We install and look after handling cells in machine shops, and we build our own equipment for them. Our customers want one robot to serve several machines in a row. We need a floor track that carries a six-axis robot arm as its seventh axis, about 40 a year, each with its arm.

The arm works on both sides of the track and behind itself, so it must swing at least 160° each way. It lifts from floor pallets, two shifts a day, among chips and coolant mist. The wrist gets hosed down. Workshop floors are rarely flat. With the power off, the arm must hold its load in any position. Our fitters also take the arm off its track with a fork truck.

Our control cabinet holds all drives and the stop circuit. It stands beside the track and supplies 400 V three-phase motor power, plus 24 V and 5 V.

| Need | Target or limit |
|---|---|
| Payload, its centre at the tool flange | 180 kg |
| Reach, swing axis to wrist centre | at least 2,400 mm |
| Travel | at least 2,400 mm |
| Track speed, loaded | at least 1.2 m/s |
| Floor length, with anything but the arm that leaves the track's ends | at most 5,300 mm |
| Width on the floor | at most 1,050 mm |
| Arm's foot above the floor | at most 600 mm |
| Mass without payload (site cranes) | at most 2,500 kg |
| Floor out of level | up to 15 mm |
| Tool face | ISO 9409-1-125-6-M10 |
| Protection | wrist IP67, rest of arm IP54 |
| Truck's tines | up to 150 × 60 mm |
| Track greasing by hand | none between half-yearly visits |
| Cost to build | at most €70,000 |

# The design

**1. What the load does to the track**

The payload weighs 1,770 N. Stretched sideways, payload and arm pull about 11.5 kNm over the track's centre line (estimate). The whole machine with its load weighs about 23.3 kN. On jacks 415 mm from the centre line it resists only 23.3 × 0.415 = 9.7 kNm, so a free-standing track would tip. Each of the ten feet therefore stands on a plate with two floor anchors. Their pull in a stop at full stretch is still to be worked out.

**2. Bed: two box beams, milled after welding**

A cast bed needs a pattern over 4 m long, which 40 a year can't repay. I weld two S355 box sections, 152.4 × 203.2 × 6.35 mm, to five cross members 925 mm apart. Each beam weighs about 142 kg. Twice the wall would add some 265 kg to the pair.

The rails lie 548 mm apart. The tilting moment puts 11.5 / 0.548 = 21 kN on one side, shared mainly by two blocks. With the weight, that is about 14 kN per block, against a rating of 77.6 kN. With both blocks between two feet, the beam sags about 0.06 mm.

Welding warps the bed. Rail pads and rack ledges are welded on as flat bar, the bed is stress-relieved, and only then are their seats and shoulders milled.

M20 jack screws level the bed. They can lift a foot more than 60 mm from its drawn height.

**3. Track drive: rack and pinion**

A 40 mm ball screw with 3.5 m free whirls at about 440 rpm. With a 40 mm lead that is 0.3 m/s, a quarter of the need. A module 4 helical rack has no such limit.

The 20-tooth pinion has a pitch radius of 42.4 mm. Through a 10:1 right-angle reducer it runs 1.33 m/s at 3,000 motor rpm. The 8 kN peak asks 8,000 × 0.0424 = 340 Nm of a reducer rated at 450 Nm.

Beyond each soft limit a switch trips after 14 mm. The buffers touch after 16 mm at the near end and 20 mm at the far end. The moving mass, about 1,500 kg, carries ½ × 1,500 × 1.33² = 1.3 kJ. Two buffers take 2.0 kJ.

**4. A riser between carriage and arm**

Bolted straight to the carriage, the arm's 510 mm wide foot would cover four of the block screws, at x = ±244 mm. The riser's foot is 466 mm wide and clears their heads by 2 mm. The welded riser is 154 mm high and puts the arm's foot at 545 mm.

**5. Links and reach**

The shoulder sits 325 mm ahead of the swing axis. The lower arm is 1,150 mm long, and the wrist centre lies 1,225 mm along and 300 mm above the elbow axis. With the lower arm at its 76° limit, reach is 325 + 1,150 × sin 76° + √(1,225² + 300²) = 2,702 mm.

**6. Holding the arm up without a balancer**

At full stretch the shoulder (L) holds about 9,400 Nm, half of it payload: 1,770 N × 2.60 m = 4,600 Nm. The 4.4 kW motor used elsewhere gives 28 × 241 × 0.85 = 5,740 Nm, so it would need a spring or gas balancer to fit and service. I use one 7.5 kW motor instead.

| Axis | Needs | Motor gives, at 85 % | Reducer rated |
|---|---|---|---|
| Track | 2.1 kN, for 1.4 m/s² with about 1,500 kg moving | 14 Nm at top speed × 10 / 0.0424 m: 2.8 kN | 450 Nm |
| S, swing | acceleration only | 28 × 153.9: 3,660 Nm | 3,136 Nm |
| L, shoulder | 9,400 Nm | 48 × 241: 9,830 Nm | 9,700 Nm |
| U, elbow | 3,740 Nm | 28 × 185: 4,400 Nm | 4,200 Nm |
| R, roll | 400 Nm + wrist's weight | 11.5 × 113.6: 1,110 Nm | 980 Nm |
| B, bend | 400 Nm + hand's weight | 11.5 × 133.4: 1,300 Nm | 1,000 Nm |
| T, turn | off-centre load | 11.5 × 101.3: 990 Nm | 600 Nm |

For R and B, 400 Nm is 1,770 N × 0.225 m. The brakes hold 80 × 241 = 19,300 Nm at L and 43 × 185 = 7,960 Nm at U, twice the load.

The R reducer's bearings see about 2.2 kNm of tilt and are rated for 4.0. Halfway along, the lower arm's iron box carries about 6.5 kNm / 600 cm³ = 11 MPa, so stiffness and casting set its 12 mm wall.

**7. Wrist motors above the elbow**

At the wrist, the B and T motors (24 kg) would add about 240 Nm to L, which has 300 Nm left. They sit above the elbow beside R's. Two shafts run one inside the other through the forearm and end in mitre gears. For the same reason the castings from the gear case outward are aluminium A356-T6. Base, turret, lower arm and elbow housing are ductile iron.

**8. Cables, hoses and grease**

Cabinet lines end in a terminal box in the bed. Five cables, 85 mm side by side, run in a chain 116 mm wide inside. At the far end of travel the chain's loop leaves through the end plate's opening by about 500 mm. A bed long enough to hide it would need more beam and cover.

The arm's harness rises through a 68 mm guard tube in the hollow swing reducer, so the arm can swing ±180°. It then follows the lower arm to the elbow, with two air hoses and a signal cable for the tool. A 2-litre lubricator feeds six blocks and a felt gear on the rack.

**9. Making 40 a year**

- Most plates and brackets: laser-cut, some bent. No tooling, few thicknesses.
- Beams and cross members: sawn, then drilled in jigs.
- Large arm parts: sand-cast with draft, most with cored rooms. Only seats are machined, with 4 mm of stock.
- Gears: turned, hobbed and case-hardened 16MnCr5. Bores and journals are ground, flanks are not.
- Long wrist shafts: tube with turned ends welded in, then ground.
- Wrist cover: milled from flat bar.
- Bought: motors, reducers, rails, racks, mitre gears, bearings, seals, chain, buffers, lubricator.

**10. Assembly and service**

1. Weld, relieve, mill and paint the bed. Level and anchor it.
2. Fit rails, racks and switches, then blocks, carriage, track drive and riser.
3. Bolt on the base, then the swing reducer, turret and swing motor.
4. Add the shoulder reducer, lower arm, elbow reducer and housing, then the motors of both joints.
5. Fit gear case and forearm. Build the wrist aside and slide it in before its motors, so the B and T wheels can be turned through the open motor bores until the keys enter.
6. Fit the wrist motors and harness, then the end plates with their buffers, the chain and the covers. Fill with grease.

The encoder battery comes out with a hatch in the rear panel. Four bolted frames take the truck's tines.

**11. Check against the brief**

- Payload 180 kg: within the motors and reducers' torque ratings, but not yet shown at L, with only 3 % spare on estimated weights. The finished links will be weighed and, if too heavy, lightened or given a larger reducer and motor. The swing reducer's bearings take about 11.5 kNm of tilt, and their rating for it is still to be confirmed.
- Reach 2,702 mm, travel 2,700 mm, swing ±180°: met.
- Floor pallets: met, the flange gets down to 545 + 650 + 1,150 × cos 76° − 1,225 − 225 = 23 mm.
- Two shifts a day among chips: life isn't shown, and must be calculated from the customers' cycles.
- Speed 1.33 m/s: met by calculation.
- Floor length: met, about 4,800 mm with the chain's loop out.
- Width: met, 940 mm over the floor plates.
- Foot height: met, 545 mm, or 560 mm on the worst floor.
- Mass: met. The listed 1,970 kg is too low: adding up the pieces gives nearer 2,200 kg, so it will be weighed.
- Floor 15 mm out of level: met, the jacks lift over 60 mm.
- Tool face: met, six M10 on a 125 mm circle.
- Supply at 400 V, 24 V and 5 V: met, for motors, brakes and encoders.
- Holding with power off: met by calculation, with twice the load at L and U and over 1,900 Nm at R, B and T.
- Tines: they fit, the pockets are 171 × 89 mm inside. The frames' strength and the arm's balance need a sum before the first lift.
- IP67 and IP54: to be tested, once a sealed plate closes the base underneath. It isn't in the model yet, and the riser's 200 × 380 mm window lets mist in.
- Half-yearly greasing: to be tested.
- Cost: not costed; quotes must be added up before release. Three motor types for seven axes, one gear used in three places, laser-cut plate and the lack of a balancer serve it.

Weak spots:

- L's 300 Nm of spare allows the load's centre only 0.17 m further out at full stretch.
- L's reducer holds its rating at a mean 5 rpm. At 15 rpm it is rated for 7,000 Nm, less than the load at full stretch, and U's for 3,724 Nm, just under its own load. This stays open: if customers need fast cycles there, both reducers and their motors must grow. The motors give full torque only to 1,500 rpm.
- The T motor must also turn when R or B moves, which takes some of its speed.
- Unground gear flanks leave some backlash at the wrist.

design.py (build123d, millimetres) builds the pieces and their assembly, and ends with product, the parts list, where each made piece names the folder of its shop programs. Its other words: bodies: what moves as one, the first standing still; joins: how the copies of a body hold; joints: a tree, each at 0 in the pose drawn; loops: pins that close a linkage; couples: gears, screws, belts and cables; cables: drawn only; order: each copy with the way it comes from, and how far; show: about six seconds of the product at work; stands: false if it is held, hung or bolted down; mounted: what a wall, door or bench holds; yearly: how many are made in a year; spec: the ratings, loads, sizes and flows of such a product; drives: what moves each axis; tools: tool points with their payload. Part 1 of 5:

FILE: design.py
import math
from collections import defaultdict, namedtuple
from functools import cache

from build123d import *


CUT, COMMON = Mode.SUBTRACT, Mode.INTERSECT
MIDDLE = ((0, 0),)
# A pattern of holes that run into a face. kind: plain, reamed, tapped or tapped through; sink: a counterbore (across, deep).
Holes = namedtuple("Holes", "face spots d depth kind sink", defaults=("plain", None))
Reducer = namedtuple("Reducer", "rim body carrier neck seat end circle count screw out_circle out_angles out_screw bore crank")
Servo = namedtuple("Servo", "flange lip spigot circle screw body length cap shaft reach key end_screw")
Pinion = namedtuple("Pinion", "servo module teeth hub start end journal", defaults=(None,))
Mitre = namedtuple("Mitre", "module teeth face bore hub front back key")
Fold = namedtuple("Fold", "face corners thick radius wide")
Key = namedtuple("Key", "wide high long sunk")
Bearing = namedtuple("Bearing", "bore outside wide")
Circlip = namedtuple("Circlip", "groove slot thick wide lug")
Shaft = namedtuple("Shaft", "across start end key keys")
Stub = namedtuple("Stub", "tube across tip shoulder collar bore nose ramp")


def level(z=0, x=0, y=0, way=1):
    """A face that looks along z."""
    return Plane((x, y, z), (1, 0, 0), (0, 0, way))


def side(x=0, y=0, z=0, way=1):
    """A face that looks along x, with z upward on it."""
    return Plane((x, y, z), (0, way, 0), (way, 0, 0))


def front(y=0, x=0, z=0, way=-1):
    """A face that looks along y, with z upward on it."""
    return Plane((x, y, z), (-way, 0, 0), (0, way, 0))


def polar(radius, angle):
    return radius * math.cos(math.radians(angle)), radius * math.sin(math.radians(angle))


def ring(across, count, first=0):
    return [polar(across / 2, first + 360 * k / count) for k in range(count)]


def grid(xs, ys):
    return [(x, y) for x in xs for y in ys]


def row(count, pitch, middle=0):
    return [middle + pitch * (k - (count - 1) / 2) for k in range(count)]


def mirrored(half):
    return list(half) + [(-corner[0], *corner[1:]) for corner in reversed(half)]


def thirds(count, pitch):
    return [angle for middle in (30, 150, 270) for angle in row(count, pitch, middle)]


def case_spots(unit):
    return ring(unit.circle, unit.count, 180 / unit.count)


def carrier_spots(unit, flip=1):
    return [(flip * x, y) for x, y in (polar(unit.out_circle / 2, angle) for angle in unit.out_angles)]


def bearing_seat(number):
    """Across and deep; retaining compound keeps the outer rings from creeping."""
    return BEARINGS[number].outside + BOND, BEARINGS[number].wide


def servo_spots(servo):
    return ring(servo.circle, 4, 45)


# ---------------------------------------------------------------- standard sizes
PITCH = {4: 0.7, 5: 0.8, 6: 1, 8: 1.25, 10: 1.5, 12: 1.75, 16: 2, 20: 2.5}  # ISO 261
TAP_DRILL = {4: 3.3, 5: 4.2, 6: 5, 8: 6.8, 10: 8.5, 12: 10.2, 16: 14, 20: 17.5}
CLEAR = {4: 4.5, 5: 5.5, 6: 6.6, 8: 9, 10: 11, 12: 13.5, 16: 17.5, 20: 22}  # ISO 273
CAP_HEAD = {4: (7, 3), 5: (8.5, 4), 6: (10, 5), 8: (13, 6), 10: (16, 8), 12: (18, 10), 16: (24, 14), 20: (30, 17)}  # ISO 4762
NUT = {16: (24, 14.8), 20: (30, 18)}  # ISO 4032
WASHER = (13, 24, 2.5)  # ISO 7089 M12
BEARINGS = {"6002": Bearing(15, 32, 9), "6204": Bearing(20, 47, 14), "6805": Bearing(25, 37, 7), "6809": Bearing(45, 58, 7), "6819": Bearing(95, 120, 13),
            "6900": Bearing(10, 22, 6), "6906": Bearing(30, 47, 9), "6907": Bearing(35, 55, 10), "6909": Bearing(45, 68, 12), "6910": Bearing(50, 72, 12)}
OPEN_BEARINGS = ("6204", "6819", "6900", "6907", "6909", "6910")  # grease passes through these; the others are sealed
CIRCLIPS = {15: Circlip(14.3, 1.1, 1, 2.2, 3.6), 30: Circlip(28.6, 1.6, 1.5, 3.5, 5), 95: Circlip(91.5, 3.15, 3, 8.6, 9.4),  # DIN 471
            47: Circlip(49.5, 1.85, 1.75, 4.4, 6.4), 68: Circlip(71, 2.65, 2.5, 6.1, 7.8)}  # DIN 472
WRIST_KEY, SMALL_KEY, B_KEY = Key(5, 5, 14, 3), Key(6, 6, 18, 3.5), Key(8, 7, 18, 4)  # DIN 6885 A
LARGE_KEY, TRACK_KEY = Key(10, 8, 20, 5), Key(12, 8, 40, 5)  # DIN 6885 A
BASE_DOWEL, BRIDGE_DOWEL, TRACK_DOWEL, CASE_DOWEL = (12, 32), (16, 50), (8, 40), (8, 20)  # ISO 8734, hardened
DOWEL_GRIP, DOWEL_PLAY = 0.025, 0.03  # one of a dowel's holes is reamed under size, the other over
KEY_ROOM = 0.3
BACKLASH = 0.04  # modules off each tooth; teeth are hobbed and case-hardened, and their flanks aren't ground
PRESS, SLIP, BOND, PILOT_PLAY, LEAD_IN = 0.012, 0.05, 0.024, 0.06, 0.5
O_RING_CORD, O_RING_GROOVE = 2, (2.8, 1.55)
# The flat joints of grease rooms take liquid gasket, screws and plugs that reach into them thread sealant, all other screws thread locker
STOCK = 4  # on the machined faces of castings
SHOULDER_SERVO = Servo(200, 18, 114.3, 225, 12, 166, 202, 130, 35, 26, LARGE_KEY, 8)
LARGE_SERVO = Servo(180, 18, 114.3, 200, 12, 160, 198, 130, 35, 26, LARGE_KEY, 8)
SMALL_SERVO = Servo(130, 12, 110, 145, 8, 165, 215, 96, 22, 24, SMALL_KEY, 6)
SPIGOT_HIGH, HUB_START, HUB_FLOOR = 3, 4, 8

# ---------------------------------------------------------------- bed
BED_LONG, BED_Y, GAUGE = 4250, 630, 548
BEAM_WIDE, BEAM_HIGH, BEAM_WALL, BEAM_CORNER, BEAM_UNDER = 152.4, 203.2, 6.35, 12.7, 77
BEAM_Z, BEAM_TOP = BEAM_UNDER + BEAM_HIGH / 2, BEAM_UNDER + BEAM_HIGH
BEAM_IN, BEAM_OUT = (GAUGE - BEAM_WIDE) / 2, (GAUGE + BEAM_WIDE) / 2
THIN, SHEET, BRACKET, PLATE_S, PLATE_M, PLATE_L, PLATE_XL = 2.66, 4.76, 6.35, 12.7, 15.88, 19.05, 25.4
GROUND_L, GROUND_XL = 18.8, 25  # plates with ground seats
PLUG_SIZE = (BEAM_WIDE - 2 * BEAM_WALL - 0.4, BEAM_HIGH - 2 * BEAM_WALL - 0.4, 8)
END_SCREWS = row(2, 122)
PLUG_HOLES = [Holes(level(PLATE_XL), grid([0], END_SCREWS), 20, PLATE_XL, "tapped through")]
CROSS_HIGH = 50.8
FEET_Y = row(5, 925, BED_Y)
FOOT_X, FOOT_Z, FOOT_SIZE, JACK_X, ANCHOR_PITCH = 370, 22, (170, 240), 415, 116
FLOOR_PLATE_SIZE, FLOOR_ANCHORS = (110, 350), grid([0], row(2, 300))
FOOT_HOLES = [Holes(level(PLATE_L), [(JACK_X - FOOT_X, 0)], 20, PLATE_L, "tapped through")]
FLOOR_PLATE_HOLES = [Holes(level(PLATE_M), grid([0], row(2, ANCHOR_PITCH)), 16, PLATE_M, "tapped through")]
GUSSET_PITCH, GUSSET_HIGH, GUSSET_TIP, JACK_LONG, ANCHOR_LONG = 212, 92, 14, 110, 130
KNEE_HIGH, KNEE_LONG, KNEE_CORNER, KNEE_BLEND, WELD_GAP = 80, 130, 10, 60, 1  # the gusset's knees between the beams
# The welded bed is stress-relieved, then the seats of rails and rack are milled, each with a shoulder to push it against
PAD_WIDE, LEDGE_WIDE, LEDGE_X, PAD_BAR, PAD_HIGH, DATUM_HIGH = 63.5, 76.2, -194, 22.225, 15.5, 4
# Pads and ledge lie in two lengths each, and the bed is moved on between them, as the gantry mill reaches 3000
PAD_LONG, LEDGE_LONG, LEDGES_Y = 2100, BED_LONG / 2 - 10, row(2, BED_LONG / 2, BED_Y)
SEAT_Z = BEAM_TOP + PAD_HIGH
RAIL_WIDE, RAIL_HIGH, RAIL_LONG, RAIL_SINK, RAIL_PITCH = 45, 38, 2 * PAD_LONG, 17, 105  # profile rail, size 45
RAIL_SCREWS = grid([0], row(RAIL_LONG // RAIL_PITCH, RAIL_PITCH))
BLOCK_WIDE, BLOCK_LONG, BLOCK_TOP, BLOCK_SCREWS = 86, 139, 70, grid(row(2, 60), row(2, 60))
BLOCKS = grid(row(2, GAUGE), (-255, 255, 905))
BLOCK_STOPS = [(x + (BLOCK_WIDE + TRACK_DOWEL[0]) / 2, v) for x, y in BLOCKS if x < 0 for v in row(2, 76, y)]  # dowels beside the rack side's blocks
PAD_HOLES = [Holes(level(PAD_HIGH), grid([0], row(PAD_LONG // RAIL_PITCH, RAIL_PITCH)), 12, PAD_HIGH, "tapped through")]
RACK_MODULE, HELIX, RACK_SIDE, RACK_LINE_X, RACK_SINK = 4, 19.528, 39, -170, 9
RACK_START, RACK_LONG, SHORT_RACK = -340, 3000, 625  # the two lengths meet at RACK_START
RACK_PITCH = math.pi * RACK_MODULE / math.cos(math.radians(HELIX))
RACK_SCREW_X, RACK_SCREW_PITCH = -23, 125
RACK_SCREWS = [(RACK_LINE_X + RACK_SCREW_X, RACK_START + y + RACK_SCREW_PITCH / 2) for y in range(-SHORT_RACK, RACK_LONG, RACK_SCREW_PITCH)]
RACK_BACK, RACK_PIN_DEEP = RACK_MODULE - RACK_SIDE, 12
RACK_PINS = grid([RACK_LINE_X + RACK_SCREW_X], [*row(2, SHORT_RACK - 2 * RACK_SCREW_PITCH, RACK_START - SHORT_RACK / 2),
                                                *row(2, RACK_LONG - 2 * RACK_SCREW_PITCH, RACK_START + RACK_LONG / 2)])
LEDGE_HOLES = [Holes(level(PAD_HIGH), sorted({(x - LEDGE_X, math.remainder(y - LEDGES_Y[0], BED_LONG / 2)) for x, y in spots}), d, PAD_HIGH, kind)
               for spots, d, kind in ((RACK_SCREWS, 8, "tapped through"), (RACK_PINS, TRACK_DOWEL[0] - DOWEL_GRIP, "reamed"))]
END_HALF = [(410, 60, 8), (410, 218, 8), (354, 218, 6), (354, 433, 10), (178, 433, 18), (178, 124, 18)]  # x, z, corner
BUFFER_Z, BUFFER_SIZE = 380, 90
COVER_TOP, COVER_FOOT, COVER_LIP, COVER_BEND, COVER_SCREW_Z = 428, 203, 66, 5, 229
COVER_PITCH = BED_LONG / 3
COVER_LONG, COVER_SCREWS = COVER_PITCH - 1, row(3, 640)
CLEAT_X, CLEAT_LONG, CLEAT_HIGH, CLEAT_THICK, CLEAT_SCREWS = 326, 38, 12.7, 12.7, row(2, 26)
CLEAT_Z = COVER_TOP - THIN - CLEAT_HIGH / 2
CLEAT_HOLES = [Holes(level(CLEAT_THICK), grid(CLEAT_SCREWS, [0]), CLEAR[6], CLEAT_THICK)]
END_HOLES = [Holes(level(PLATE_XL), grid(row(2, GAUGE), [BUFFER_Z]), 20, PLATE_XL, "tapped through"),
             Holes(level(PLATE_XL), [(x + u, CLEAT_Z) for x in (-CLEAT_X, CLEAT_X) for u in CLEAT_SCREWS], 6, PLATE_XL, "tapped through")]
BEAM_HOLES = [Holes(side(BEAM_WIDE / 2), [(y + u, COVER_SCREW_Z - BEAM_Z) for y in row(3, COVER_PITCH) for u in COVER_SCREWS], 6, BEAM_WALL, "tapped through")]
TRAVEL = (-1050, 1650)
TROUGH_PAIR = row(2, 176)
CAM_Y, CAM_LONG, CAM_X, CAM_DROP, CAM_FOOT, CAM_SCREWS = -100, 140, -149, 122, 50, grid([32], row(2, 70))
LEVER_Y, SWITCH_SCREWS = 48, grid(row(2, 50), [0])
LIMIT_SWITCHES, HOME_SWITCH = [(-1260, 200), (1564, 200)], (-700, 256)
SWITCH_HOLES = [Holes(side(-BEAM_WIDE / 2, way=-1), [(y + u - BED_Y, z - BEAM_Z) for y, z in (*LIMIT_SWITCHES, HOME_SWITCH) for u, _ in SWITCH_SCREWS],
                      5, BEAM_WALL, "tapped through")]

# ---------------------------------------------------------------- carriage, riser and track drive
CARRIAGE_SIZE, CARRIAGE_Y = (650, 1334), 328
CARRIAGE_Z = SEAT_Z + BLOCK_TOP
DECK_Z = CARRIAGE_Z + GROUND_XL
STRIKER_SIZE = (90, 80)  # each takes a buffer's whole face
STRIKERS = grid(row(2, CARRIAGE_SIZE[0] - STRIKER_SIZE[0] - 6), row(2, CARRIAGE_SIZE[1] - PLATE_S, CARRIAGE_Y))
RISER_FOOT, RISER_TOP, RISER_BOX, RISER_WALL, RISER_WINDOW = (466, 590), (520, 600), (330, 440), 110, (200, 380, 40)
RISER_SCREWS = [spot for spot in grid(row(3, 205), row(3, 265)) if spot != (0, 0)]
RISER_RIB, RISER_STOP, RISER_STOPS = 60, (90, 25.4), row(2, 200)
BASE_Z = DECK_Z + GROUND_L + RISER_WALL + GROUND_XL
BASE_SCREWS = grid(row(2, 320), row(2, 470)) + grid(row(2, 430), row(2, 390))
BASE_DOWELS = [(-228, 140), (228, -140)]
RISER_TOP_HOLES = [Holes(level(PLATE_XL), BASE_SCREWS, 20, PLATE_XL, "tapped through"), Holes(level(PLATE_XL), BASE_DOWELS, BASE_DOWEL[0] - DOWEL_GRIP, PLATE_XL, "reamed")]
TRACK_TEETH, TRACK_FACE, TRACK_HUB, TRACK_SHAFT, TRACK_RATIO, FELT_TEETH = 20, 40, (62, 50), 40, 10, 16
PINION_AT = (RACK_LINE_X + TRACK_TEETH * RACK_PITCH / math.tau, 880)
FELT_AT = (RACK_LINE_X + FELT_TEETH * RACK_PITCH / math.tau, 750)
PINION_Z, FELT_Z, FELT_FACE, FELT_PIN = SEAT_Z + 3, SEAT_Z + 6, 30, 16
DRIVE_PLATE, DRIVE_PLATE_HIGH, DRIVE_PLATE_SCREWS = (148, 230), 18, grid(row(2, 110), row(2, 196))
GEARBOX_SIDE, GEARBOX_SPIGOT, GEARBOX_LIP, GEARBOX_AXIS, GEARBOX_NOSE, GEARBOX_SCREWS = 140, 110, 14, 118, 170, ring(165, 4, 45)
DRIVE_PLATE_HOLES = [Holes(level(DRIVE_PLATE_HIGH), GEARBOX_SCREWS, 10, DRIVE_PLATE_HIGH, "tapped through"),
                     Holes(level(DRIVE_PLATE_HIGH), DRIVE_PLATE_SCREWS, 14, DRIVE_PLATE_HIGH)]
DRIVE_PINS = Holes(level(DRIVE_PLATE_HIGH), [(62, -80), (-62, 80)], TRACK_DOWEL[0] + DOWEL_PLAY, DRIVE_PLATE_HIGH, "reamed")  # they keep the mesh
GEARBOX_Z = DECK_Z + DRIVE_PLATE_HIGH
PUMP_AT, PUMP_SCREWS, GLAND_FACE, PUMP_GLANDS = (182, 985, 579), [(-88, 16), (88, 45)], front(-78), grid([28], (88, 42))
PUMP_BRACKET_WIDE, PUMP_BRACKET_HIGH, PUMP_BRACKET_FOOT, PUMP_NOTCH, PUMP_BRACKET_SCREWS = 196, 250, 50, (8, 52), grid([34], (-78, -14))
NIP_GUARD_AT, NIP_GUARD_LONG, NIP_GUARD_DROP, NIP_GUARD_SCREWS = (-64, 810), 360, 91, grid([22], row(2, 280))
NIP_GUARD_FLOOR, SHROUD_OUT, SHROUD_SIDE, SHROUD_DROPS = 86, 128, 98, (27, 66)  # the shroud passes rack and ledge at 4
BED_EARTH, CARRIAGE_EARTH, PANEL_EARTH = (-148, 0), (110, 715), (-25, -70)
FEED_SIZE, FEED_HIGH, FEED_X, FEED_SCREWS = (240, 400, 8), 120, 20, grid(row(2, 266), row(2, 90))
JUNCTION_AT, JUNCTION_SCREWS = (190, 780), grid([0], TROUGH_PAIR)
DISTRIBUTOR_AT, DISTRIBUTOR_SCREWS = (195, 600), grid([0], row(2, 124))
OIL_VALVES, OIL_HOLES = grid([0], row(7, 15)), [(x, y + math.copysign(92, 600 - y)) for x, y in BLOCKS]

# ---------------------------------------------------------------- cable chain
# At the far end of travel the chain's loop runs out through the end plate's opening, and its lower run is borne by the links' stops
CHAIN_X, LINK_PITCH, LINK_HIGH, LINK_WIDE, LINK_WALL, LINK_BEND, LINKS = 35, 90, 56, 140, 12, 30, 26
TROUGH_Z, TROUGH_WIDE, TROUGH_HIGH, TROUGH_Y = BEAM_UNDER + CROSS_HIGH, 230, 40, (1480, 2750)
TROUGH_SCREWS, CHAIN_END, CHAIN_SCREWS, CHAIN_FLOOR = TROUGH_PAIR, 65, row(2, 96), 6
CROSS_HOLES = [Holes(level(CROSS_HIGH / 2, CHAIN_X), grid(TROUGH_SCREWS + CHAIN_SCREWS, [0]), 6, BEAM_WALL, "tapped through"),
               Holes(level(CROSS_HIGH / 2, FEED_X), FEED_SCREWS, 6, BEAM_WALL, "tapped through"),
               Holes(level(CROSS_HIGH / 2), [BED_EARTH], 5, BEAM_WALL, "tapped through")]
CHAIN_FIXED = (FEET_Y[3] + CHAIN_END, TROUGH_Z + THIN + 1 + LINK_HIGH / 2)  # y and z of the first pivot
# Place and diameter: S and L motors, U and wrist motors, arm encoders, track motor, signals
CHAIN_CABLES = [(43, 22), (17, 22), (-6, 16), (-42, 13), (-25, 12)]
SHELF_Y, SHELF_HIGH, SHELF_LONG, SHELF_FOOT, SHELF_SCREW, SHELF_FOOT_SCREWS = 985, 140, 70, 55, 45, grid(row(2, 100), [-36])
CHAIN_MOVING = (SHELF_Y + SHELF_SCREW + CHAIN_END, DECK_Z + SHELF_HIGH + 1 + LINK_HIGH / 2)
SHELF_HOLES = [Holes(level(SHELF_HIGH), grid(CHAIN_SCREWS, [SHELF_SCREW]), 6, BRACKET, "tapped through")]
PUMP_BRACKET_HOLES = [Holes(side(0, 0, PUMP_AT[2] - DECK_Z), PUMP_SCREWS, 6, BRACKET, "tapped through")]
BLOCK_HOLES = [(x + u, y + v) for x, y in BLOCKS for u, v in BLOCK_SCREWS]
CARRIAGE_HOLES = [Holes(level(GROUND_XL + 0.2), BLOCK_HOLES, CLEAR[12], PLATE_XL)] + [
    Holes(level(GROUND_XL + 0.2, *at), spots, TRACK_DOWEL[0] - DOWEL_GRIP, PLATE_XL, "reamed") for at, spots in (((0, 0), BLOCK_STOPS), (PINION_AT, DRIVE_PINS.spots))] + [
    Holes(level(GROUND_XL + 0.2, *at), spots, d, PLATE_XL, "tapped through") for at, spots, d in (
        ((0, 0), RISER_SCREWS, 16), (PINION_AT, DRIVE_PLATE_SCREWS, 12), (FELT_AT, MIDDLE, 12), ((CAM_X, CAM_Y), CAM_SCREWS, 8),
        ((CHAIN_X, SHELF_Y), SHELF_FOOT_SCREWS, 8), (PUMP_AT[:2], PUMP_BRACKET_SCREWS, 8), (JUNCTION_AT, JUNCTION_SCREWS, 6),
        (DISTRIBUTOR_AT, DISTRIBUTOR_SCREWS, 6), (NIP_GUARD_AT, NIP_GUARD_SCREWS, 6), (CARRIAGE_EARTH, MIDDLE, 5))]

# ---------------------------------------------------------------- arm: axes and reducers
SHOULDER_Z, SHOULDER_Y, LOWER_ARM, ELBOW_OFFSET, FOREARM, HAND = 650, -325, 1150, 300, 1225, 225
L_POSE, U_POSE, B_POSE = -60, -86, 116
S_UNIT = Reducer(440, 370, 330, 65, 100, 110, 408, 16, 12, 270, [angle + 30 for angle in thirds(5, 14)], 16, 98, 0)
L_UNIT = Reducer(355, 315, 280, 75, 120, 132, 336, 24, 12, 236, thirds(6, 14), 16, 34, 82)
U_UNIT = Reducer(295, 252, 220, 55, 100, 112, 274, 16, 12, 180, thirds(5, 17), 12, 34, 66)
R_UNIT = Reducer(232, 190, 160, 50, 75, 83, 212, 12, 8, 136, thirds(3, 24), 10, 52, 0)
B_UNIT = Reducer(189, 160, 140, 33, 65, 72, 175, 12, 8, 114, thirds(5, 19), 10, 18, 41)
T_UNIT = Reducer(170, 139, 124, 26, 53, 59, 154, 12, 8, 98, range(15, 360, 30), 8, 18, 36)
CARRIER_PILOT, CASE_START = 5, 8
S_RATIO, L_RATIO, U_RATIO, R_RATIO, B_RATIO, T_RATIO = 81, 241, 185, 36.75, 81, 81
S_OUT, L_OUT, U_OUT, R_OUT, B_OUT, T_OUT = 305, -40, -40, 470, -137, 205  # each reducer's output face along its axis
GEAR_ROOM, MOTOR_SEAT, DRIVE_OUTLET = 32, 60, [(-112, 0)]  # from the seats of the L and U reducers; the grease outlet beside the motor

# ---------------------------------------------------------------- base
BASE_PLATE, BASE_PLATE_HIGH, BASE_TOP = (510, 550, 30), 32, S_OUT - S_UNIT.seat
BASE_DRUM = [(0, -STOCK), (248, -STOCK), (248, BASE_PLATE_HIGH), (240.5, BASE_PLATE_HIGH, 7), (234, 180, 12), (226, BASE_TOP + STOCK), (0, BASE_TOP + STOCK)]
BASE_NOSE = [(-122, -STOCK), (122, -STOCK), (116, 186, 34), (-116, 186, 34)]
BASE_BACK, BOX_WIDE, BOX_HIGH, BOX_START, NECK_WIDE, BASE_WALL, BASE_ROOM = 478, 456, 240, 335, 280, 20, (424, 172)
BASE_RELIEF, RELIEF_HIGH = (170, 40, 8), 8
STOP_BOSS_Y, STOP_BOSS_TOP, STOP_FACE, STOP_SIZE, STOP_SCREW = 262, 296, front(280, 0, 278, 1), (36, 66, 4), [(0, -4)]
STOP_HOLES = [Holes(level(PLATE_L), STOP_SCREW, CLEAR[16], PLATE_L)]
S_FLOOR, S_DRAIN_FACE = S_OUT - S_UNIT.end - 1, side(-235, 0, 183, -1)
S_DRAIN = [Holes(S_DRAIN_FACE, MIDDLE, 10, 13, "tapped"), Holes(S_DRAIN_FACE, MIDDLE, 8, 80), Holes(level(S_FLOOR), [(-160, 0)], 6, 11)]
GUARD_TUBE, GUARD_BORE, GUARD_HOLE, GUARD_Z, GUARD_JOURNAL, S_SEAL = 75, 68, 78, (165, 378), 346, (90, 8)
GUARD_RIM, GUARD_SEAT, GUARD_LIP, GUARD_SCREWS = 106, 182, 188, ring(92, 4, 45)
GUARD_HOLES = [Holes(level(GUARD_SEAT, way=-1), GUARD_SCREWS, CLEAR[5], GUARD_LIP - GUARD_SEAT)]
S_BEARING_SEATS = (13, 21)  # depths in the S carrier's two faces
PANEL_SIZE, PANEL_THICK = (450, 234, 10), SHEET
INLETS = grid(row(3, 45, -125), [79])  # the user's signals and two air lines
PANEL_SCREWS = [spot for spot in grid(row(5, 100), row(2, 218)) + grid(row(2, 434), row(2, 100)) if spot != (100, -109)]  # none behind the track motor
SOCKETS, SOCKET_SIZE, SOCKET_SCREWS = grid(row(3, 56, -128), [-14]), (44, 100), grid([0], row(2, 124))
BASE_HOLES = [Holes(level(BASE_PLATE_HIGH), BASE_SCREWS, CLEAR[20], BASE_PLATE_HIGH),
              Holes(level(0, way=-1), [(x, -y) for x, y in BASE_DOWELS], BASE_DOWEL[0] + DOWEL_PLAY, BASE_PLATE_HIGH, "reamed"),
              Holes(level(GUARD_SEAT), GUARD_SCREWS, 5, GUARD_SEAT - BASE_ROOM[1], "tapped through"), Holes(STOP_FACE, STOP_SCREW, 16, 24, "tapped"), *S_DRAIN,
              Holes(level(BASE_TOP), case_spots(S_UNIT), 12, 23, "tapped"),
              Holes(front(BASE_BACK, 0, BOX_HIGH / 2, 1), PANEL_SCREWS, 5, 11, "tapped")]
PANEL_HOLES = [Holes(level(PANEL_THICK), [(x + u, y + v) for x, y in SOCKETS for u, v in SOCKET_SCREWS], 5, PANEL_THICK, "tapped through")]
BOARD_SIZE, BOARD_THICK, BOARD_SPACER, BOARD_SCREWS = (100, 64), 1.6, 6, grid(row(2, 88), row(2, 52))
BOARD_INLETS, BOARD_INLET_Y, BOARD_OUTLETS, BOARD_OUTLET_Y = (24, 0), -22, row(7, 10), 18
BATTERY_AT, BATTERY_SIZE, BATTERY_SCREWS, HATCH_SIZE, HATCH_SCREWS = (120, 30), (90, 60, 4), grid(row(2, 70), [0]), (126, 82, 6), grid(row(2, 112), [0])
PANEL_HOLES += [Holes(level(PANEL_THICK, *at), spots, d, PANEL_THICK, "tapped through")
                for at, spots, d in (((0, 0), BOARD_SCREWS, 4), (PANEL_EARTH, MIDDLE, 5), (BATTERY_AT, HATCH_SCREWS, 5))]

# ---------------------------------------------------------------- turret
TURRET_HALF, TURRET_Y, TURRET_UNDER, TURRET_DECK, TURRET_DOME = 215, (-340, 268), 315, 360, 374
CHEEK_IN, CHEEK_RADIUS, CHEEK_WALL = L_OUT + L_UNIT.seat, 195, 24
CHEEK_BACK = [(-95, 783), (58, 712), (168, 600), (206, 450)]  # y, z
CHEEK_CROWN, CHEEK_DOME, CHEEK_SLANT = (210, -20, 400), 2800, 42  # the outer face is a slanted vault
CABLE_PORT = (-155, 450)
CHEEK_RELIEF = [(60, -150), (116, -112, 30), (146, 120, 200), (146, 300), (60, 300)]  # x, y
CHEEK_POCKET = [(-215, 300), (182, 300), (182, 460, 100), (150, 580, 100), (45, 692, 100), (-102, 760, 100), (-215, 798, 6), (-215, 600)]
JAW_POCKET = [(-236, 300), (-236, 476, 12), (-325, 460, 100), (-412, 484, 8), (-394, 400, 60), (-345, 345, 20), (-345, 300)]
DECK_WALL, DECK_POCKET = 20, (346, 440, 20)
ROLL_AT = (-335, 386)
ROLL_CLIP = (-190, ROLL_AT[0], 459)
ROLL = [(0, -228), (69, -228, 22), (69, -156, 4), (65, -150), (65, 150), (0, 150)]
S_MODULE, S_WHEEL, S_MOTOR_ANGLE, S_MOTOR_Z, S_ROOM = 2.5, 76, 120, 385, (202, 354)
S_PINION = Pinion(LARGE_SERVO, S_MODULE, 40, 54, 35, 59)
S_MOTOR_AT = polar(S_MODULE * (S_WHEEL + S_PINION.teeth) / 2, S_MOTOR_ANGLE)
S_GEAR_Z, S_PAD = S_MOTOR_Z - S_PINION.start - 1, (184, 184, 14)
# The fork frames lift the arm alone, off its track.
FORK_Y, FORK_Z, FORK_FOOT, FORK_SCREWS = row(2, 410), 345, (104, 60, 4), grid(row(2, 64), [-11])
FORK_POCKET, FORK_POCKET_WALL, FORK_POCKET_DEEP, FORK_POCKET_AT = (203.2, 120.65, 20), 15.875, 46, (222, 113)
FORK_UNDER = FORK_POCKET_AT[1] - FORK_POCKET[1] / 2
FORK_WEB = [(PLATE_L, -27), (235, -27, 30), (312, FORK_UNDER), (128, FORK_UNDER), (PLATE_L, 25)]
FORK_EYE_X, FORK_HOLES = 250, [Holes(level(PLATE_L), FORK_SCREWS, CLEAR[16], PLATE_L)]
S_FILL = Holes(level(TURRET_DOME), [(-70, -40)], 10, TURRET_DOME - S_ROOM[1], "tapped through")
L_DRAIN = Holes(side(CHEEK_IN + MOTOR_SEAT, SHOULDER_Y, SHOULDER_Z), DRIVE_OUTLET, 10, MOTOR_SEAT - GEAR_ROOM, "tapped through")
TURRET_HOLES = [Holes(level(TURRET_DECK), carrier_spots(S_UNIT), CLEAR[16], TURRET_DECK - S_OUT),
                Holes(level(TURRET_DECK), [(-165, -250), (-198, 125), (120, 255)], 12, TURRET_DECK - TURRET_UNDER, "tapped through"),  # for the user's gear
                Holes(level(S_MOTOR_Z, *S_MOTOR_AT), servo_spots(LARGE_SERVO), 12, 20, "tapped"),
                Holes(side(CHEEK_IN, SHOULDER_Y, SHOULDER_Z, -1), case_spots(L_UNIT), 12, 23, "tapped"),
                Holes(L_DRAIN.face, servo_spots(SHOULDER_SERVO), 12, MOTOR_SEAT - GEAR_ROOM, "tapped through"),
                *[Holes(side(way * TURRET_HALF, y, FORK_Z, way), FORK_SCREWS, 16, 29, "tapped") for way in (1, -1) for y in FORK_Y],
                Holes(level(TURRET_UNDER, 0, -250, -1), grid(row(5, 48, -24), [0]), 16, 24, "tapped"),  # for the user's strikers, which meet the stop dog
                Holes(level(ROLL_CLIP[2]), [ROLL_CLIP[:2]], 8, 15, "tapped"), S_FILL, L_DRAIN]

# ---------------------------------------------------------------- lower arm: x along it, y to its front, z along the axes
ARM_ROWS = [(60, -168, 132, -46, 72, 52), (260, -182, 118, -50, 76, 48), (460, -176, 110, -55, 76, 42), (680, -156, 106, -66, 70, 30),
            (900, -150, 108, -76, 50, 23), (1120, -152, 122, -78, 38, 26)]  # x, y from and to, z of the back, the crown and its edges
ARM_WALL, ARM_CORNER, CROWN_CORNER, ARM_SCOOP, SCOOP_LINE, SCOOP_WIDE = 12, 34, 23, 15, ((1000, 8), (795, 8)), 194
L_HUB_FACE, U_HUB_FACE = L_OUT - 25, U_OUT - 25
L_HUB = [(0, L_HUB_FACE - STOCK), (150, L_HUB_FACE - STOCK, 8), (168, -56), (192, -56, 16), (194, 0), (192, 78, 4), (0, 78)]
U_HUB = [(0, U_HUB_FACE - STOCK), (112, U_HUB_FACE - STOCK), (122, -86), (166, -86, 18), (170, 0), (169, ARM_SCOOP + 1), (0, ARM_SCOOP + 1)]
ARM_PORTS, ARM_PORT, ARM_PLUGS = [(340, -35), (760, -25)], 80, (-49, -67)  # the core's openings and their plugs' z
ARM_CLIPS, CLIP_PAD = [(330, 55), (620, 50), (900, 50)], -84
ARM_BOSSES, ARM_BOSS_TOP = grid([512], row(2, 46, -10)), 78  # for the user's hose clamps
SPRUE_FLAT, SPRUE_SPOT = level(75.2, *ARM_PORTS[0]), 40  # the sprue is milled off here
ARM_HOLES = [Holes(level(L_OUT), carrier_spots(L_UNIT), CLEAR[16], L_OUT - L_HUB_FACE),
             Holes(level(U_OUT, LOWER_ARM), carrier_spots(U_UNIT), CLEAR[12], U_OUT - U_HUB_FACE),
             Holes(level(CLIP_PAD, way=-1), [(x, -y) for x, y in ARM_CLIPS], 8, 15, "tapped"),
             Holes(level(ARM_BOSS_TOP), ARM_BOSSES, 8, 8, "tapped")]
ARM_HUBS, HUB_RELIEF, HUB_BOSS = [(0, L_OUT, L_UNIT, L_HUB_FACE), (LOWER_ARM, U_OUT, U_UNIT, U_HUB_FACE)], (130, 2), 60
GREASE_PORTS = [Holes(level(face - STOCK, x, way=-1), MIDDLE, 10, out - face + STOCK - HUB_RELIEF[1], "tapped through") for x, out, _, face in ARM_HUBS]
HARNESS, CLIP_REACH = 40, 54

# ---------------------------------------------------------------- elbow: z along the forearm, y above it
BARREL_IN, BARREL_OUT, BARREL_RADIUS = 20, 165, 170
WRIST_MOTOR_Z, GEAR_FLOOR, GEAR_SPLIT, GEAR_LID = 272, 290, 340, 356
WRIST_MODULE, WHEEL_TEETH, WHEEL_FACE, WHEEL_STEP, B_TEETH, R_WHEEL = 2, 50, 12, 3, 56, 68
R_PINION = Pinion(SMALL_SERVO, 2, 22, 34, 88, 104, (BEARINGS["6907"].bore + PRESS, 71, 82))  # its journal runs in the gear case
B_PINION, T_PINION = Pinion(SMALL_SERVO, 2, 34, 36, 50, 64), Pinion(SMALL_SERVO, 2, 40, 36, 20, 34)
WRIST_CENTRES, R_ANGLE, B_ANGLE, T_ANGLE = 90, 90, 210, 330
WRIST_MOTORS = [polar(WRIST_CENTRES, angle) for angle in (R_ANGLE, B_ANGLE, T_ANGLE)]
MOTOR_PAD = (136, 136, 40)  # back-faced through the bore
GEAR_HALF = [(151, -118, 16), (151, 28, 16), (73, 92, 30), (73, 163, 16)]
GEAR_SCREWS = [(way * x, y) for way in (1, -1) for x, y in ((58, 148), (136, 13), (136, -103))]
CREST_ANGLE, HOOD_X, HOOD_RISE, HOOD_SIZE, HOOD_HIGH, HOOD_WALL = 332, 85, 52, (100, 150, 10), 92, 6
CREST = level(x=HOOD_X, y=-ELBOW_OFFSET).rotated((CREST_ANGLE - 90, 0, 0)).offset(BARREL_RADIUS)  # y runs back from the barrel's tangent
HOOD_Y, HOOD_SCREWS, HOOD_FOOT, HOOD_FOOT_SCREWS = 62, grid([0], row(2, 80)), (-68, -24), grid(row(2, 50), [-52])
OUTLET_FACE, OUTLETS = side(196, -172, 212), [polar(38 * k, 18) for k in (1, 0, -1)]
U_DRAIN = Holes(side(U_OUT + U_UNIT.seat + MOTOR_SEAT, -ELBOW_OFFSET), DRIVE_OUTLET, 10, MOTOR_SEAT - GEAR_ROOM, "tapped through")
GEAR_DOWELS = Holes(level(GEAR_SPLIT), grid(row(2, 200), [40]), CASE_DOWEL[0] - DOWEL_GRIP, 12, "reamed")
GEAR_CASE_DOWELS = Holes(level(GEAR_SPLIT, way=-1), [(x, -y) for x, y in GEAR_DOWELS.spots], CASE_DOWEL[0] + DOWEL_PLAY, 9, "reamed")
ELBOW_HOLES = [Holes(side(U_OUT + U_UNIT.seat, -ELBOW_OFFSET, 0, -1), case_spots(U_UNIT), 12, 23, "tapped"),
               Holes(U_DRAIN.face, servo_spots(LARGE_SERVO), 12, MOTOR_SEAT - GEAR_ROOM, "tapped through"),
               Holes(level(GEAR_SPLIT), GEAR_SCREWS, 12, 22, "tapped"), GEAR_DOWELS, U_DRAIN,
               Holes(level(WRIST_MOTOR_Z, way=-1), [(x + u, v - y) for x, y in WRIST_MOTORS for u, v in servo_spots(SMALL_SERVO)], 8, 15, "tapped"),
               Holes(OUTLET_FACE, OUTLETS, 12, 49), Holes(OUTLET_FACE, OUTLETS, 20, 16, "tapped"), Holes(CREST, HOOD_FOOT_SCREWS, 8, 14, "tapped")]
R_GEAR_Z = WRIST_MOTOR_Z + R_PINION.start + 1
GEAR_FRONT, R_ROOM, R_PINION_ROOM, SHAFT_WAY = R_OUT - R_UNIT.seat, 152, (51, 40), 54
R_PINION_SEAT = (BEARINGS["6907"].outside + BOND, WRIST_MOTOR_Z + R_PINION.journal[2] - GEAR_SPLIT)
GEAR_FILL = Holes(level(GEAR_LID), grid(row(2, 230), [-62]), 10, GEAR_LID - GEAR_SPLIT, "tapped through")
# Grease goes in under the R reducer, through the R pinion's bearing to the B and T gears, and out at the lid's plugs
R_FILL_FACE = front(-117, 0, 371)
R_FILL = [Holes(R_FILL_FACE, MIDDLE, 10, 13, "tapped"), Holes(R_FILL_FACE, MIDDLE, 6, 44)]
GEAR_CASE_HOLES = [Holes(level(GEAR_LID), GEAR_SCREWS, CLEAR[12], GEAR_LID - GEAR_SPLIT), Holes(level(GEAR_FRONT), case_spots(R_UNIT), 8, 17, "tapped")]

# ---------------------------------------------------------------- forearm and wrist
TUBE_END, TUBE_SPIGOT, WRIST_RIM, WRIST_LIP, WRIST_SCREWS = 912, 144, 210, 22, ring(182, 16, 11.25)
TUBE_OUTSIDE = [(89, 585, 3), (82, 594), (76, 846, 8), (87, 852, 3), (88, 880, 4), (WRIST_RIM / 2 + 1, 884, 4)]
TUBE_INSIDE = [(52, 490, 6), (66, 512, 20), (62, 850, 20), (56, 880)]
TUBE_PAD = front(94, 0, 562, 1)  # for the user's hose clamp
FOREARM_HOLES = [Holes(level(R_OUT, way=-1), carrier_spots(R_UNIT), 10, 21, "tapped"), Holes(level(TUBE_END), WRIST_SCREWS, 10, 21, "tapped"),
                 Holes(TUBE_PAD, grid(row(2, 28), [0]), 8, 16, "tapped")]
WRIST_BACK, HEAD_RADIUS, HEAD_SIDE, HEAD_FRONT, HEAD_BORE, HEAD_FLOOR, NECK = TUBE_END - FOREARM, 66, 44, 52, 68, -44, (86, 66, 20)
HAUNCH = 23  # the neck swells by so much into the B reducer's flange
# Each mitre gear thrusts away from its apex, through a shim or shoulder and a bearing, onto a shoulder or circlip of its housing
B_MITRE, T_MITRE = Mitre(2.5, 24, 11, 30, 45, 24, 45, B_KEY), Mitre(2, 20, 9, 15, 35, 15, 34, WRIST_KEY)
INNER_BEARING, B_SHAFT_BEARING, B_INPUT_BEARING, T_INPUT_BEARING = 35, 50, 37, 23  # from their mitres' apex
PLUG_START, CAP_LIP, MITRE_WAY, TAIL_POCKET = INNER_BEARING, 45, 64.5, 9
MITRE_SPACER, MITRE_SHIM = (B_MITRE.bore + 0.1, 33, B_SHAFT_BEARING - B_MITRE.back), (T_MITRE.bore + 0.1, 21, INNER_BEARING - T_MITRE.back)  # the shim: DIN 988
TRUNNION_RIM, TRUNNION_LIP, TRUNNION_SEAT, TRUNNION_SCREWS = 108, 54, 73, ring(90, 4, 45)
TRUNNION_TRACK, TRUNNION_RAMP, WRIST_SEAL, WRIST_SEAL_X = 55, 1.5, (BEARINGS["6910"].outside, 8), 62  # DIN 3760 seal, in the bearing's bore
B_CASE_SPOTS = sorted(case_spots(B_UNIT), key=lambda spot: spot[1])  # the first two lie in the haunch
WRIST_BASE_HOLES = [Holes(level(WRIST_BACK, way=-1), WRIST_SCREWS, CLEAR[10], WRIST_LIP),
                    Holes(side(B_OUT + B_UNIT.seat, way=-1), B_CASE_SPOTS[2:], 8, 22, "tapped through"),
                    Holes(side(B_OUT + B_UNIT.seat, way=-1), B_CASE_SPOTS[:2], 8, 21, "tapped"),
                    Holes(side(HEAD_SIDE), TRUNNION_SCREWS, 6, 15, "tapped")]
TRUNNION_HOLES = [Holes(level(TRUNNION_LIP), TRUNNION_SCREWS, CLEAR[6], TRUNNION_LIP - HEAD_SIDE, sink=(11, 6.5))]
LAYSHAFT_Z, LAY_BEARINGS = WRIST_MODULE * WHEEL_TEETH, (INNER_BEARING, 68)
SWING_TOP, SWING_IN, SWING_FLOOR, SWING_OUT, SWING_PAD, WHEEL_X = T_OUT - T_UNIT.seat, 59, 87, 104, -105, 89
SWING_OUTLINE = [(-38, -95, 22), (38, -95, 22), (65, -62, 30), (65, 165, 30), (-65, 165, 30), (-65, -62, 30)]
SWING_VEE = [(-24, 67), (24, 67), (100, 131), (100, 170), (-100, 170), (-100, 131)]
WRIST_COVER_BEVEL, HUB_ROOM, HUB_ROOM_DEEP = 3, 33, 8.5
COVER_FIELD, COVER_STEP = mirrored([(80, 80), (36, 124)]), 4  # the cover stands back beyond this line
WHEEL_ROOM, WRIST_COVER, WRIST_COVER_SCREWS = 108, 12, grid(row(2, 98), (-52, 147)) + grid(row(2, 104), [50])
BRIDGE, BRIDGE_Z, BRIDGE_IN, BRIDGE_OUT, BRIDGE_SCREWS, CHEEK_OUT, CHEEK_FACE = (156, 58, 10), 120, -70, -135, grid(row(5, 32), [135]), -162, -152
BRIDGE_ROOT, CLAMP_RING = (116, 50, 8), (136, 92)
SWING_HOLES = [Holes(level(SWING_TOP), case_spots(T_UNIT), 8, 21, "tapped"), Holes(side(SWING_OUT), WRIST_COVER_SCREWS, 5, 11, "tapped"),
               Holes(side(SWING_PAD, way=-1), BRIDGE_SCREWS, 12, 25.5, "tapped")]
CHEEK_HOLES = [Holes(level(B_OUT), carrier_spots(B_UNIT), CLEAR[10], B_OUT - CHEEK_FACE), Holes(level(SWING_PAD), BRIDGE_SCREWS, CLEAR[12], SWING_PAD - BRIDGE_OUT)]
BRIDGE_DOWELS = grid(row(2, 112), [110])  # the screws' friction carries the B axis's rated torque, these its peak
SWING_DOWELS = [Holes(side(SWING_PAD, way=-1), BRIDGE_DOWELS, BRIDGE_DOWEL[0] - DOWEL_GRIP, 28, "reamed"),
                Holes(side(SWING_OUT), [(0, -76), (54, 65)], CASE_DOWEL[0] - DOWEL_GRIP, 14, "reamed")]
CHEEK_DOWELS = Holes(level(SWING_PAD), BRIDGE_DOWELS, BRIDGE_DOWEL[0] + DOWEL_PLAY, 22.5, "reamed")
COVER_DOWELS = Holes(level(way=-1), [(x, -y) for x, y in SWING_DOWELS[1].spots], CASE_DOWEL[0] + DOWEL_PLAY, 6.5, "reamed")
# Grease goes in at the head and out at the cheek (B), in at the vee and out at the cover (T gears), and across the T reducer
VEE_FACE = Plane((0, -43, 83), (1, 0, 0), (0, SWING_VEE[1][1] - SWING_VEE[2][1], SWING_VEE[1][0] - SWING_VEE[2][0]))
HEAD_FILL, *SWING_PORTS = ([Holes(face, MIDDLE, 10, 13, "tapped"), Holes(face, MIDDLE, 6, wall)] for face, wall in (
    (front(-HEAD_RADIUS), 32), (VEE_FACE, 34), *[(front(way * (T_UNIT.rim / 2 + 4), 0, SWING_TOP - 11, way), 21) for way in (1, -1)]))
CHEEK_DRAIN = Holes(level(CHEEK_FACE, way=-1), MIDDLE, 10, B_OUT - CHEEK_FACE, "tapped through")
COVER_DRAINS = Holes(level(WRIST_COVER), grid(row(2, 56), [0]), 10, WRIST_COVER, "tapped through")
WRIST_COVER_HOLES = [Holes(level(WRIST_COVER), WRIST_COVER_SCREWS, CLEAR[5], WRIST_COVER, sink=(10, 5))]
FLANGE_RIM, FLANGE_SPIGOT, FLANGE_RECESS, FLANGE_CIRCLE, FLANGE_HIGH = 182, (160, 6), (80, 8), 125, HAND - T_OUT  # ISO 9409-1-125-6-M10
FLANGE_HOLES = [Holes(level(FLANGE_HIGH), carrier_spots(T_UNIT), CLEAR[8], FLANGE_HIGH, sink=(14, 9)),
                Holes(level(FLANGE_HIGH), ring(FLANGE_CIRCLE, 6, 30), 10, 13, "tapped"), Holes(level(FLANGE_HIGH), ring(FLANGE_CIRCLE, 1), 10, 12, "reamed")]
TUBE_START, TUBE_TIP, CHEEK_PARTING = R_OUT - CARRIER_PILOT, TUBE_END + CARRIER_PILOT, B_OUT + CARRIER_PILOT
B_GEAR_FLOOR, T_GEAR_FLOOR, T_BEARING_Z = -55, 137, LAYSHAFT_Z + T_INPUT_BEARING
T_WHEEL_Z, B_WHEEL_Z, B_WHEEL_END = GEAR_FLOOR + WHEEL_STEP + WHEEL_FACE, 323, 347
# Each shaft's first key drives its spur wheel, the second its mitre gear
B_SHAFT = Shaft(B_MITRE.bore, B_WHEEL_Z - FOREARM, -20, B_KEY, (B_WHEEL_Z + 13 - FOREARM, -35))
T_SHAFT = Shaft(T_MITRE.bore, GEAR_FLOOR - 5 - FOREARM, 47, WRIST_KEY, (GEAR_FLOOR + 6 - FOREARM, 25))
CROSS_SHAFT, LAYSHAFT = (Shaft(T_MITRE.bore, 12, end, WRIST_KEY, (98, 25)) for end in (109, 111))
SHAFT_NOSE = (1, 3)  # the taper that finds the wheel's bore
# The long shafts are bright tubes (across, wall) with turned ends welded in, as the lathe takes 500
B_TUBE, T_TUBE, STUB_COLLAR, STUB_SPIGOT = (31.75, 3.175), (15.875, 2), 12, 16
B_TAIL = Stub(B_TUBE, B_SHAFT.across - SLIP, B_SHAFT.start, B_WHEEL_END + 3 - FOREARM, B_TUBE[0], 18, SHAFT_NOSE, 3)
B_HEAD = Stub(B_TUBE, B_SHAFT.across + PRESS, B_SHAFT.end, -B_SHAFT_BEARING - BEARINGS["6906"].wide, 33, B_TAIL.bore, (LEAD_IN, LEAD_IN), 0)
T_TAIL = Stub(T_TUBE, T_SHAFT.across - SLIP, T_SHAFT.start, T_WHEEL_Z + 3 - FOREARM, T_TUBE[0] - 0.1, 0, SHAFT_NOSE, 3)
T_HEAD = Stub(T_TUBE, T_SHAFT.across + PRESS, T_SHAFT.end, T_MITRE.front, 19, 0, (LEAD_IN, LEAD_IN), 0)
# Circlips in bores: the bore, and a face on what the ring holds, which looks toward the ring
CAP_CLIP, B_SHAFT_CLIP, B_INPUT_CLIP = (HEAD_BORE, level(CAP_LIP)), (47, level(-B_SHAFT_BEARING)), (68, side(-B_INPUT_BEARING - BEARINGS["6909"].wide, way=-1))
LAY_CLIP, T_INPUT_CLIP = (47, side(LAY_BEARINGS[1] + BEARINGS["6204"].wide, 0, LAYSHAFT_Z)), (47, level(T_BEARING_Z + BEARINGS["6906"].wide))


# ================================================================ features
def outline(corners):
    """A closed outline through corners (x, y) or (x, y, radius)."""
    points = [corner[:2] for corner in corners]
    turn = sum(a[0] * b[1] - a[1] * b[0] for a, b in zip(points, points[1:] + points[:1]))
    with BuildSketch() as sketch:
        Polygon(*(points if turn > 0 else points[::-1]), align=None)
        for x, y, radius in (corner for corner in corners if len(corner) == 3):
            fillet(sketch.vertices().sort_by_distance((x, y, 0))[0], radius)
    return sketch.sketch


def prism(face, corners, start, end, mode=Mode.ADD):
    extrude(face.offset(start) * outline(corners), end - start, dir=face.z_dir, mode=mode)


def turned(face, corners, mode=Mode.ADD):
    """Revolves an outline of (radius, height) about the face's normal."""
    revolve(Plane(face.origin, face.x_dir, -face.y_dir) * outline(corners), Axis(face.origin, face.z_dir), mode=mode)


def disc(face, across, start, end, mode=Mode.ADD, at=MIDDLE):
    with BuildSketch(face.offset(start)) as sketch, Locations(*at):
        Circle(across / 2)
    extrude(sketch.sketch, end - start, dir=face.z_dir, mode=mode)


def slab(face, size, start, end, mode=Mode.ADD, at=MIDDLE, taper=0):
    """size: wide, long and, if its corners are round, their radius."""
    with BuildSketch(face.offset(start)) as sketch, Locations(*at):
        RectangleRounded(*size) if len(size) == 3 else Rectangle(*size)
    extrude(sketch.sketch, end - start, dir=face.z_dir, taper=taper, mode=mode)


def hexagon(face, flats, start, end, mode=Mode.ADD):
    with BuildSketch(face.offset(start)) as sketch:
        RegularPolygon(flats / 2, 6, major_radius=False)
    extrude(sketch.sketch, end - start, dir=face.z_dir, mode=mode)


def core_depth(holes):
    """How deep the drill goes under a blind thread or a reamed seat."""
    return holes.depth + (2.5 * PITCH[holes.d] if holes.kind == "tapped" else 1)


def ream_drill(across):
    return round(across) - (0.2 if across < 13 else 0.5)


def drill(*patterns):
    for holes in patterns:
        disc(holes.face, holes.d, -holes.depth, 0, CUT, holes.spots)
        if holes.kind == "tapped":
            disc(holes.face, TAP_DRILL[holes.d], -core_depth(holes), 0, CUT, holes.spots)
        for spot in holes.spots if holes.kind == "reamed" else ():
            r, tip, floor = holes.d / 2, ream_drill(holes.d) / 2, -core_depth(holes)
            turned(Plane(holes.face.location * Pos(*spot)), [(0, 0), (r, 0), (r, floor), (tip, floor), (0, floor - 0.6 * tip)], CUT)
        if holes.sink:
            disc(holes.face, holes.sink[0], -holes.sink[1], 0, CUT, holes.spots)

def seat(face, across, depth):
    """A bore into the face, with its lead-in."""
    r = across / 2
    turned(face, [(0, -depth), (r, -depth), (r, -LEAD_IN), (r + LEAD_IN, 0), (0, 0)], CUT)


def broken(corners, *which):
    """The outline with a lead-in chamfer at the corners of these numbers."""
    out = []
    for k, corner in enumerate(corners):
        if k not in which:
            out.append(corner)
            continue
        for other in (corners[k - 1], corners[(k + 1) % len(corners)]):
            share = LEAD_IN / math.dist(corner, other[:2])
            out.append((corner[0] + (other[0] - corner[0]) * share, corner[1] + (other[1] - corner[1]) * share))
    return out


def folded(face, corners, thick, radius, wide):
    """Sheet bent at right angles, from the corners of its middle line."""
    with BuildSketch(face) as section:
        with BuildLine():
            FilletPolyline(*corners, radius=radius + thick / 2)
        trace(line_width=thick)
    extrude(section.sketch, wide / 2, both=True)


def keyway_top(across, key):
    return across / 2 - key.sunk + key.high + KEY_ROOM


def keyway(across, key, start, end):
    top = keyway_top(across, key)
    slab(level(), (top, key.wide), start, end, CUT, [(top / 2, 0)])


def keyseat(across, key, z):
    with BuildSketch(side(across / 2 - key.sunk, 0, z)) as slot:
        SlotOverall(key.long, key.wide, rotation=90)
    extrude(slot.sketch, key.high, mode=CUT)


def groove(across, face):
    """For a circlip that stands on the face."""
    clip = CIRCLIPS[across]
    far = 0 if clip.groove > across else across / 2 + 1
    turned(face, [(far, 0), (clip.groove / 2, 0), (clip.groove / 2, clip.slot), (far, clip.slot)], CUT)


def flank(module, teeth, helix=0, backlash=BACKLASH):
    """(radius, half angle) up one involute flank of 20 degrees."""
    lean = math.cos(math.radians(helix))
    pitch, pressure = module * teeth / 2 / lean, math.atan(math.tan(math.radians(20)) / lean)
    base, root = pitch * math.cos(pressure), pitch - 1.25 * module
    low = max(base, root)
    radii = [root] * (root < base) + [low + (pitch + module - low) * share for share in (0, 0.4, 1)]
    half = math.pi / 2 / teeth - backlash / 2 * module / pitch + math.tan(pressure) - pressure
    rolled = [math.acos(min(base / r, 1)) for r in radii]
    steps = [(r, math.degrees(half - math.tan(angle) + angle)) for r, angle in zip(radii, rolled)]
    if base - root > 0.45 * module:  # the fillet that the hob's tip leaves
        steps[:1] = [(root + up * module, steps[0][1] + math.degrees(out * module / root)) for up, out in ((0, 0.3), (0.2, 0.085))]
    return steps


def gear(module, teeth, start, end, helix=0):
    """Involute teeth about z; the first points along x at the start."""
    steps, edges = flank(module, teeth, helix, 2 * BACKLASH if helix else BACKLASH), []
    for k in range(teeth):
        up, down, following = ([Vector(*polar(r, 360 * n / teeth + way * a), start) for r, a in steps] for n, way in ((k, -1), (k, 1), (k + 1, -1)))
        for points in (up, down):
            edges.append(Edge.make_three_point_arc(*points[-3:]))
            if len(points) > 3:
                edges.append(Edge.make_line(*points[:2]) if len(points) == 4 else Edge.make_three_point_arc(*points[:3]))
        edges += [Edge.make_line(up[-1], down[-1]), Edge.make_line(down[0], following[0])]
    section = Face(Wire(edges))
    if helix:
        twist = math.degrees(2 * (end - start) * math.sin(math.radians(helix)) / module / teeth)
        add(Solid.extrude_linear_with_rotation(section, (0, 0, start), (0, 0, end - start), twist))
    else:
        extrude(section, end - start, dir=(0, 0, 1))


# ================================================================ bed
def box_section(face, wide, high, long):
    slab(face, (wide, high, BEAM_CORNER), -long / 2, long / 2)
    slab(face, (wide - 2 * BEAM_WALL, high - 2 * BEAM_WALL, BEAM_CORNER - BEAM_WALL), -long / 2, long / 2, CUT)


def make_side_beam():
    with BuildPart() as beam:
        box_section(front(), BEAM_WIDE, BEAM_HIGH, BED_LONG)
        drill(*BEAM_HOLES)
    return beam.part


def make_rack_beam():
    with BuildPart() as beam:
        box_section(front(), BEAM_WIDE, BEAM_HIGH, BED_LONG)
        drill(*BEAM_HOLES, *SWITCH_HOLES)
    return beam.part


def make_beam_plug():
    with BuildPart() as plug:
        slab(level(), PLUG_SIZE, 0, PLATE_XL)
        drill(*PLUG_HOLES)
    return plug.part


def make_cross_member():
    with BuildPart() as member:
        box_section(side(), BEAM_WIDE, CROSS_HIGH, 2 * BEAM_IN)
        drill(*CROSS_HOLES)
    return member.part


def datum_bar(wide, shoulder, long):
    """A seat, and beyond x = shoulder a step."""
    edge, top = math.copysign(wide / 2, shoulder), PAD_HIGH + DATUM_HIGH
    prism(front(), [(-edge, 0), (edge, 0), (edge, top), (shoulder, top), (shoulder, PAD_HIGH), (-edge, PAD_HIGH)], -long / 2, long / 2)


RAIL_SEAT, RACK_SEAT = (PAD_WIDE, RAIL_WIDE / 2, PAD_LONG), (LEDGE_WIDE, RACK_LINE_X + RACK_BACK - LEDGE_X, LEDGE_LONG)


def make_rail_pad():
    with BuildPart() as pad:
        datum_bar(*RAIL_SEAT)
        drill(*PAD_HOLES)
    return pad.part


def make_rack_ledge():
    with BuildPart() as ledge:
        datum_bar(*RACK_SEAT)
        drill(*LEDGE_HOLES)
    return ledge.part


def make_foot_plate():
    with BuildPart() as plate:
        slab(level(), (*FOOT_SIZE, 6), 0, PLATE_L)
        disc(level(), 19, 0, PLATE_L, CUT, grid([JACK_X - FOOT_X], row(2, ANCHOR_PITCH)))
        drill(*FOOT_HOLES)
    return plate.part


def make_foot_gusset():
    """One plate from foot to foot: it cradles both beams and takes the jacks' moment off their walls."""
    step, heel, toe = BEAM_UNDER - FOOT_Z - PLATE_L, FOOT_X - FOOT_SIZE[0] / 2 - WELD_GAP, FOOT_X + FOOT_SIZE[0] / 2 - 2
    knee = BEAM_IN - WELD_GAP
    half = [(heel, -PLATE_L), (heel, 0), (toe, 0), (toe, 6), (BEAM_OUT + GUSSET_TIP, GUSSET_HIGH), (BEAM_OUT, GUSSET_HIGH), (BEAM_OUT, step, 6),
            (knee, step, KNEE_CORNER), (knee, KNEE_HIGH), (knee - GUSSET_TIP, KNEE_HIGH), (knee - KNEE_LONG, step, KNEE_BLEND)]
    with BuildPart() as gusset:
        prism(level(), mirrored(half), 0, PLATE_S)
        disc(level(), 20, 0, PLATE_S, CUT, grid(row(2, 2 * (BEAM_OUT + 34)), [28]))
    return gusset.part


def make_floor_plate():
    with BuildPart() as plate:
        slab(level(), (*FLOOR_PLATE_SIZE, 6), 0, PLATE_M)
        disc(level(), 18, 0, PLATE_M, CUT, FLOOR_ANCHORS)  # for the floor's chemical anchors
        drill(*FLOOR_PLATE_HOLES)
    return plate.part


def make_end_plate():
    with BuildPart() as plate:
        prism(level(), mirrored(END_HALF), 0, PLATE_XL)
        disc(level(0, 0, BEAM_Z), CLEAR[20], 0, PLATE_XL, CUT, grid(row(2, GAUGE), END_SCREWS))
        disc(level(), 19, 0, PLATE_XL, CUT, grid(row(2, 762), (110, 190)))  # to splice on a further bed
        drill(*END_HOLES)
    return plate.part


COVER_FOLD = Fold(front(), [(THIN / 2, COVER_FOOT), (THIN / 2, COVER_TOP - THIN / 2), (-COVER_LIP, COVER_TOP - THIN / 2)], THIN, COVER_BEND, COVER_LONG)


def make_side_cover():
    with BuildPart() as cover:
        folded(*COVER_FOLD)
        disc(side(), 7, 0, THIN, CUT, grid(COVER_SCREWS, [COVER_SCREW_Z]))
    return cover.part


def make_cover_cleat():
    with BuildPart() as cleat:
        slab(level(), (CLEAT_LONG, CLEAT_HIGH), 0, CLEAT_THICK)
        drill(*CLEAT_HOLES)
    return cleat.part


TROUGH_FOLD = Fold(front(), mirrored(grid([(TROUGH_WIDE - THIN) / 2], (TROUGH_HIGH, THIN / 2))), THIN, COVER_BEND, TROUGH_Y[1] - TROUGH_Y[0])


def make_chain_trough():
    middle = sum(TROUGH_Y) / 2
    with BuildPart() as trough:
        folded(*TROUGH_FOLD)
        disc(level(0, 0, -middle), 7, 0, THIN, CUT, grid(TROUGH_SCREWS, FEET_Y[3:]) + grid(CHAIN_SCREWS, FEET_Y[3:4]))
    return trough.part
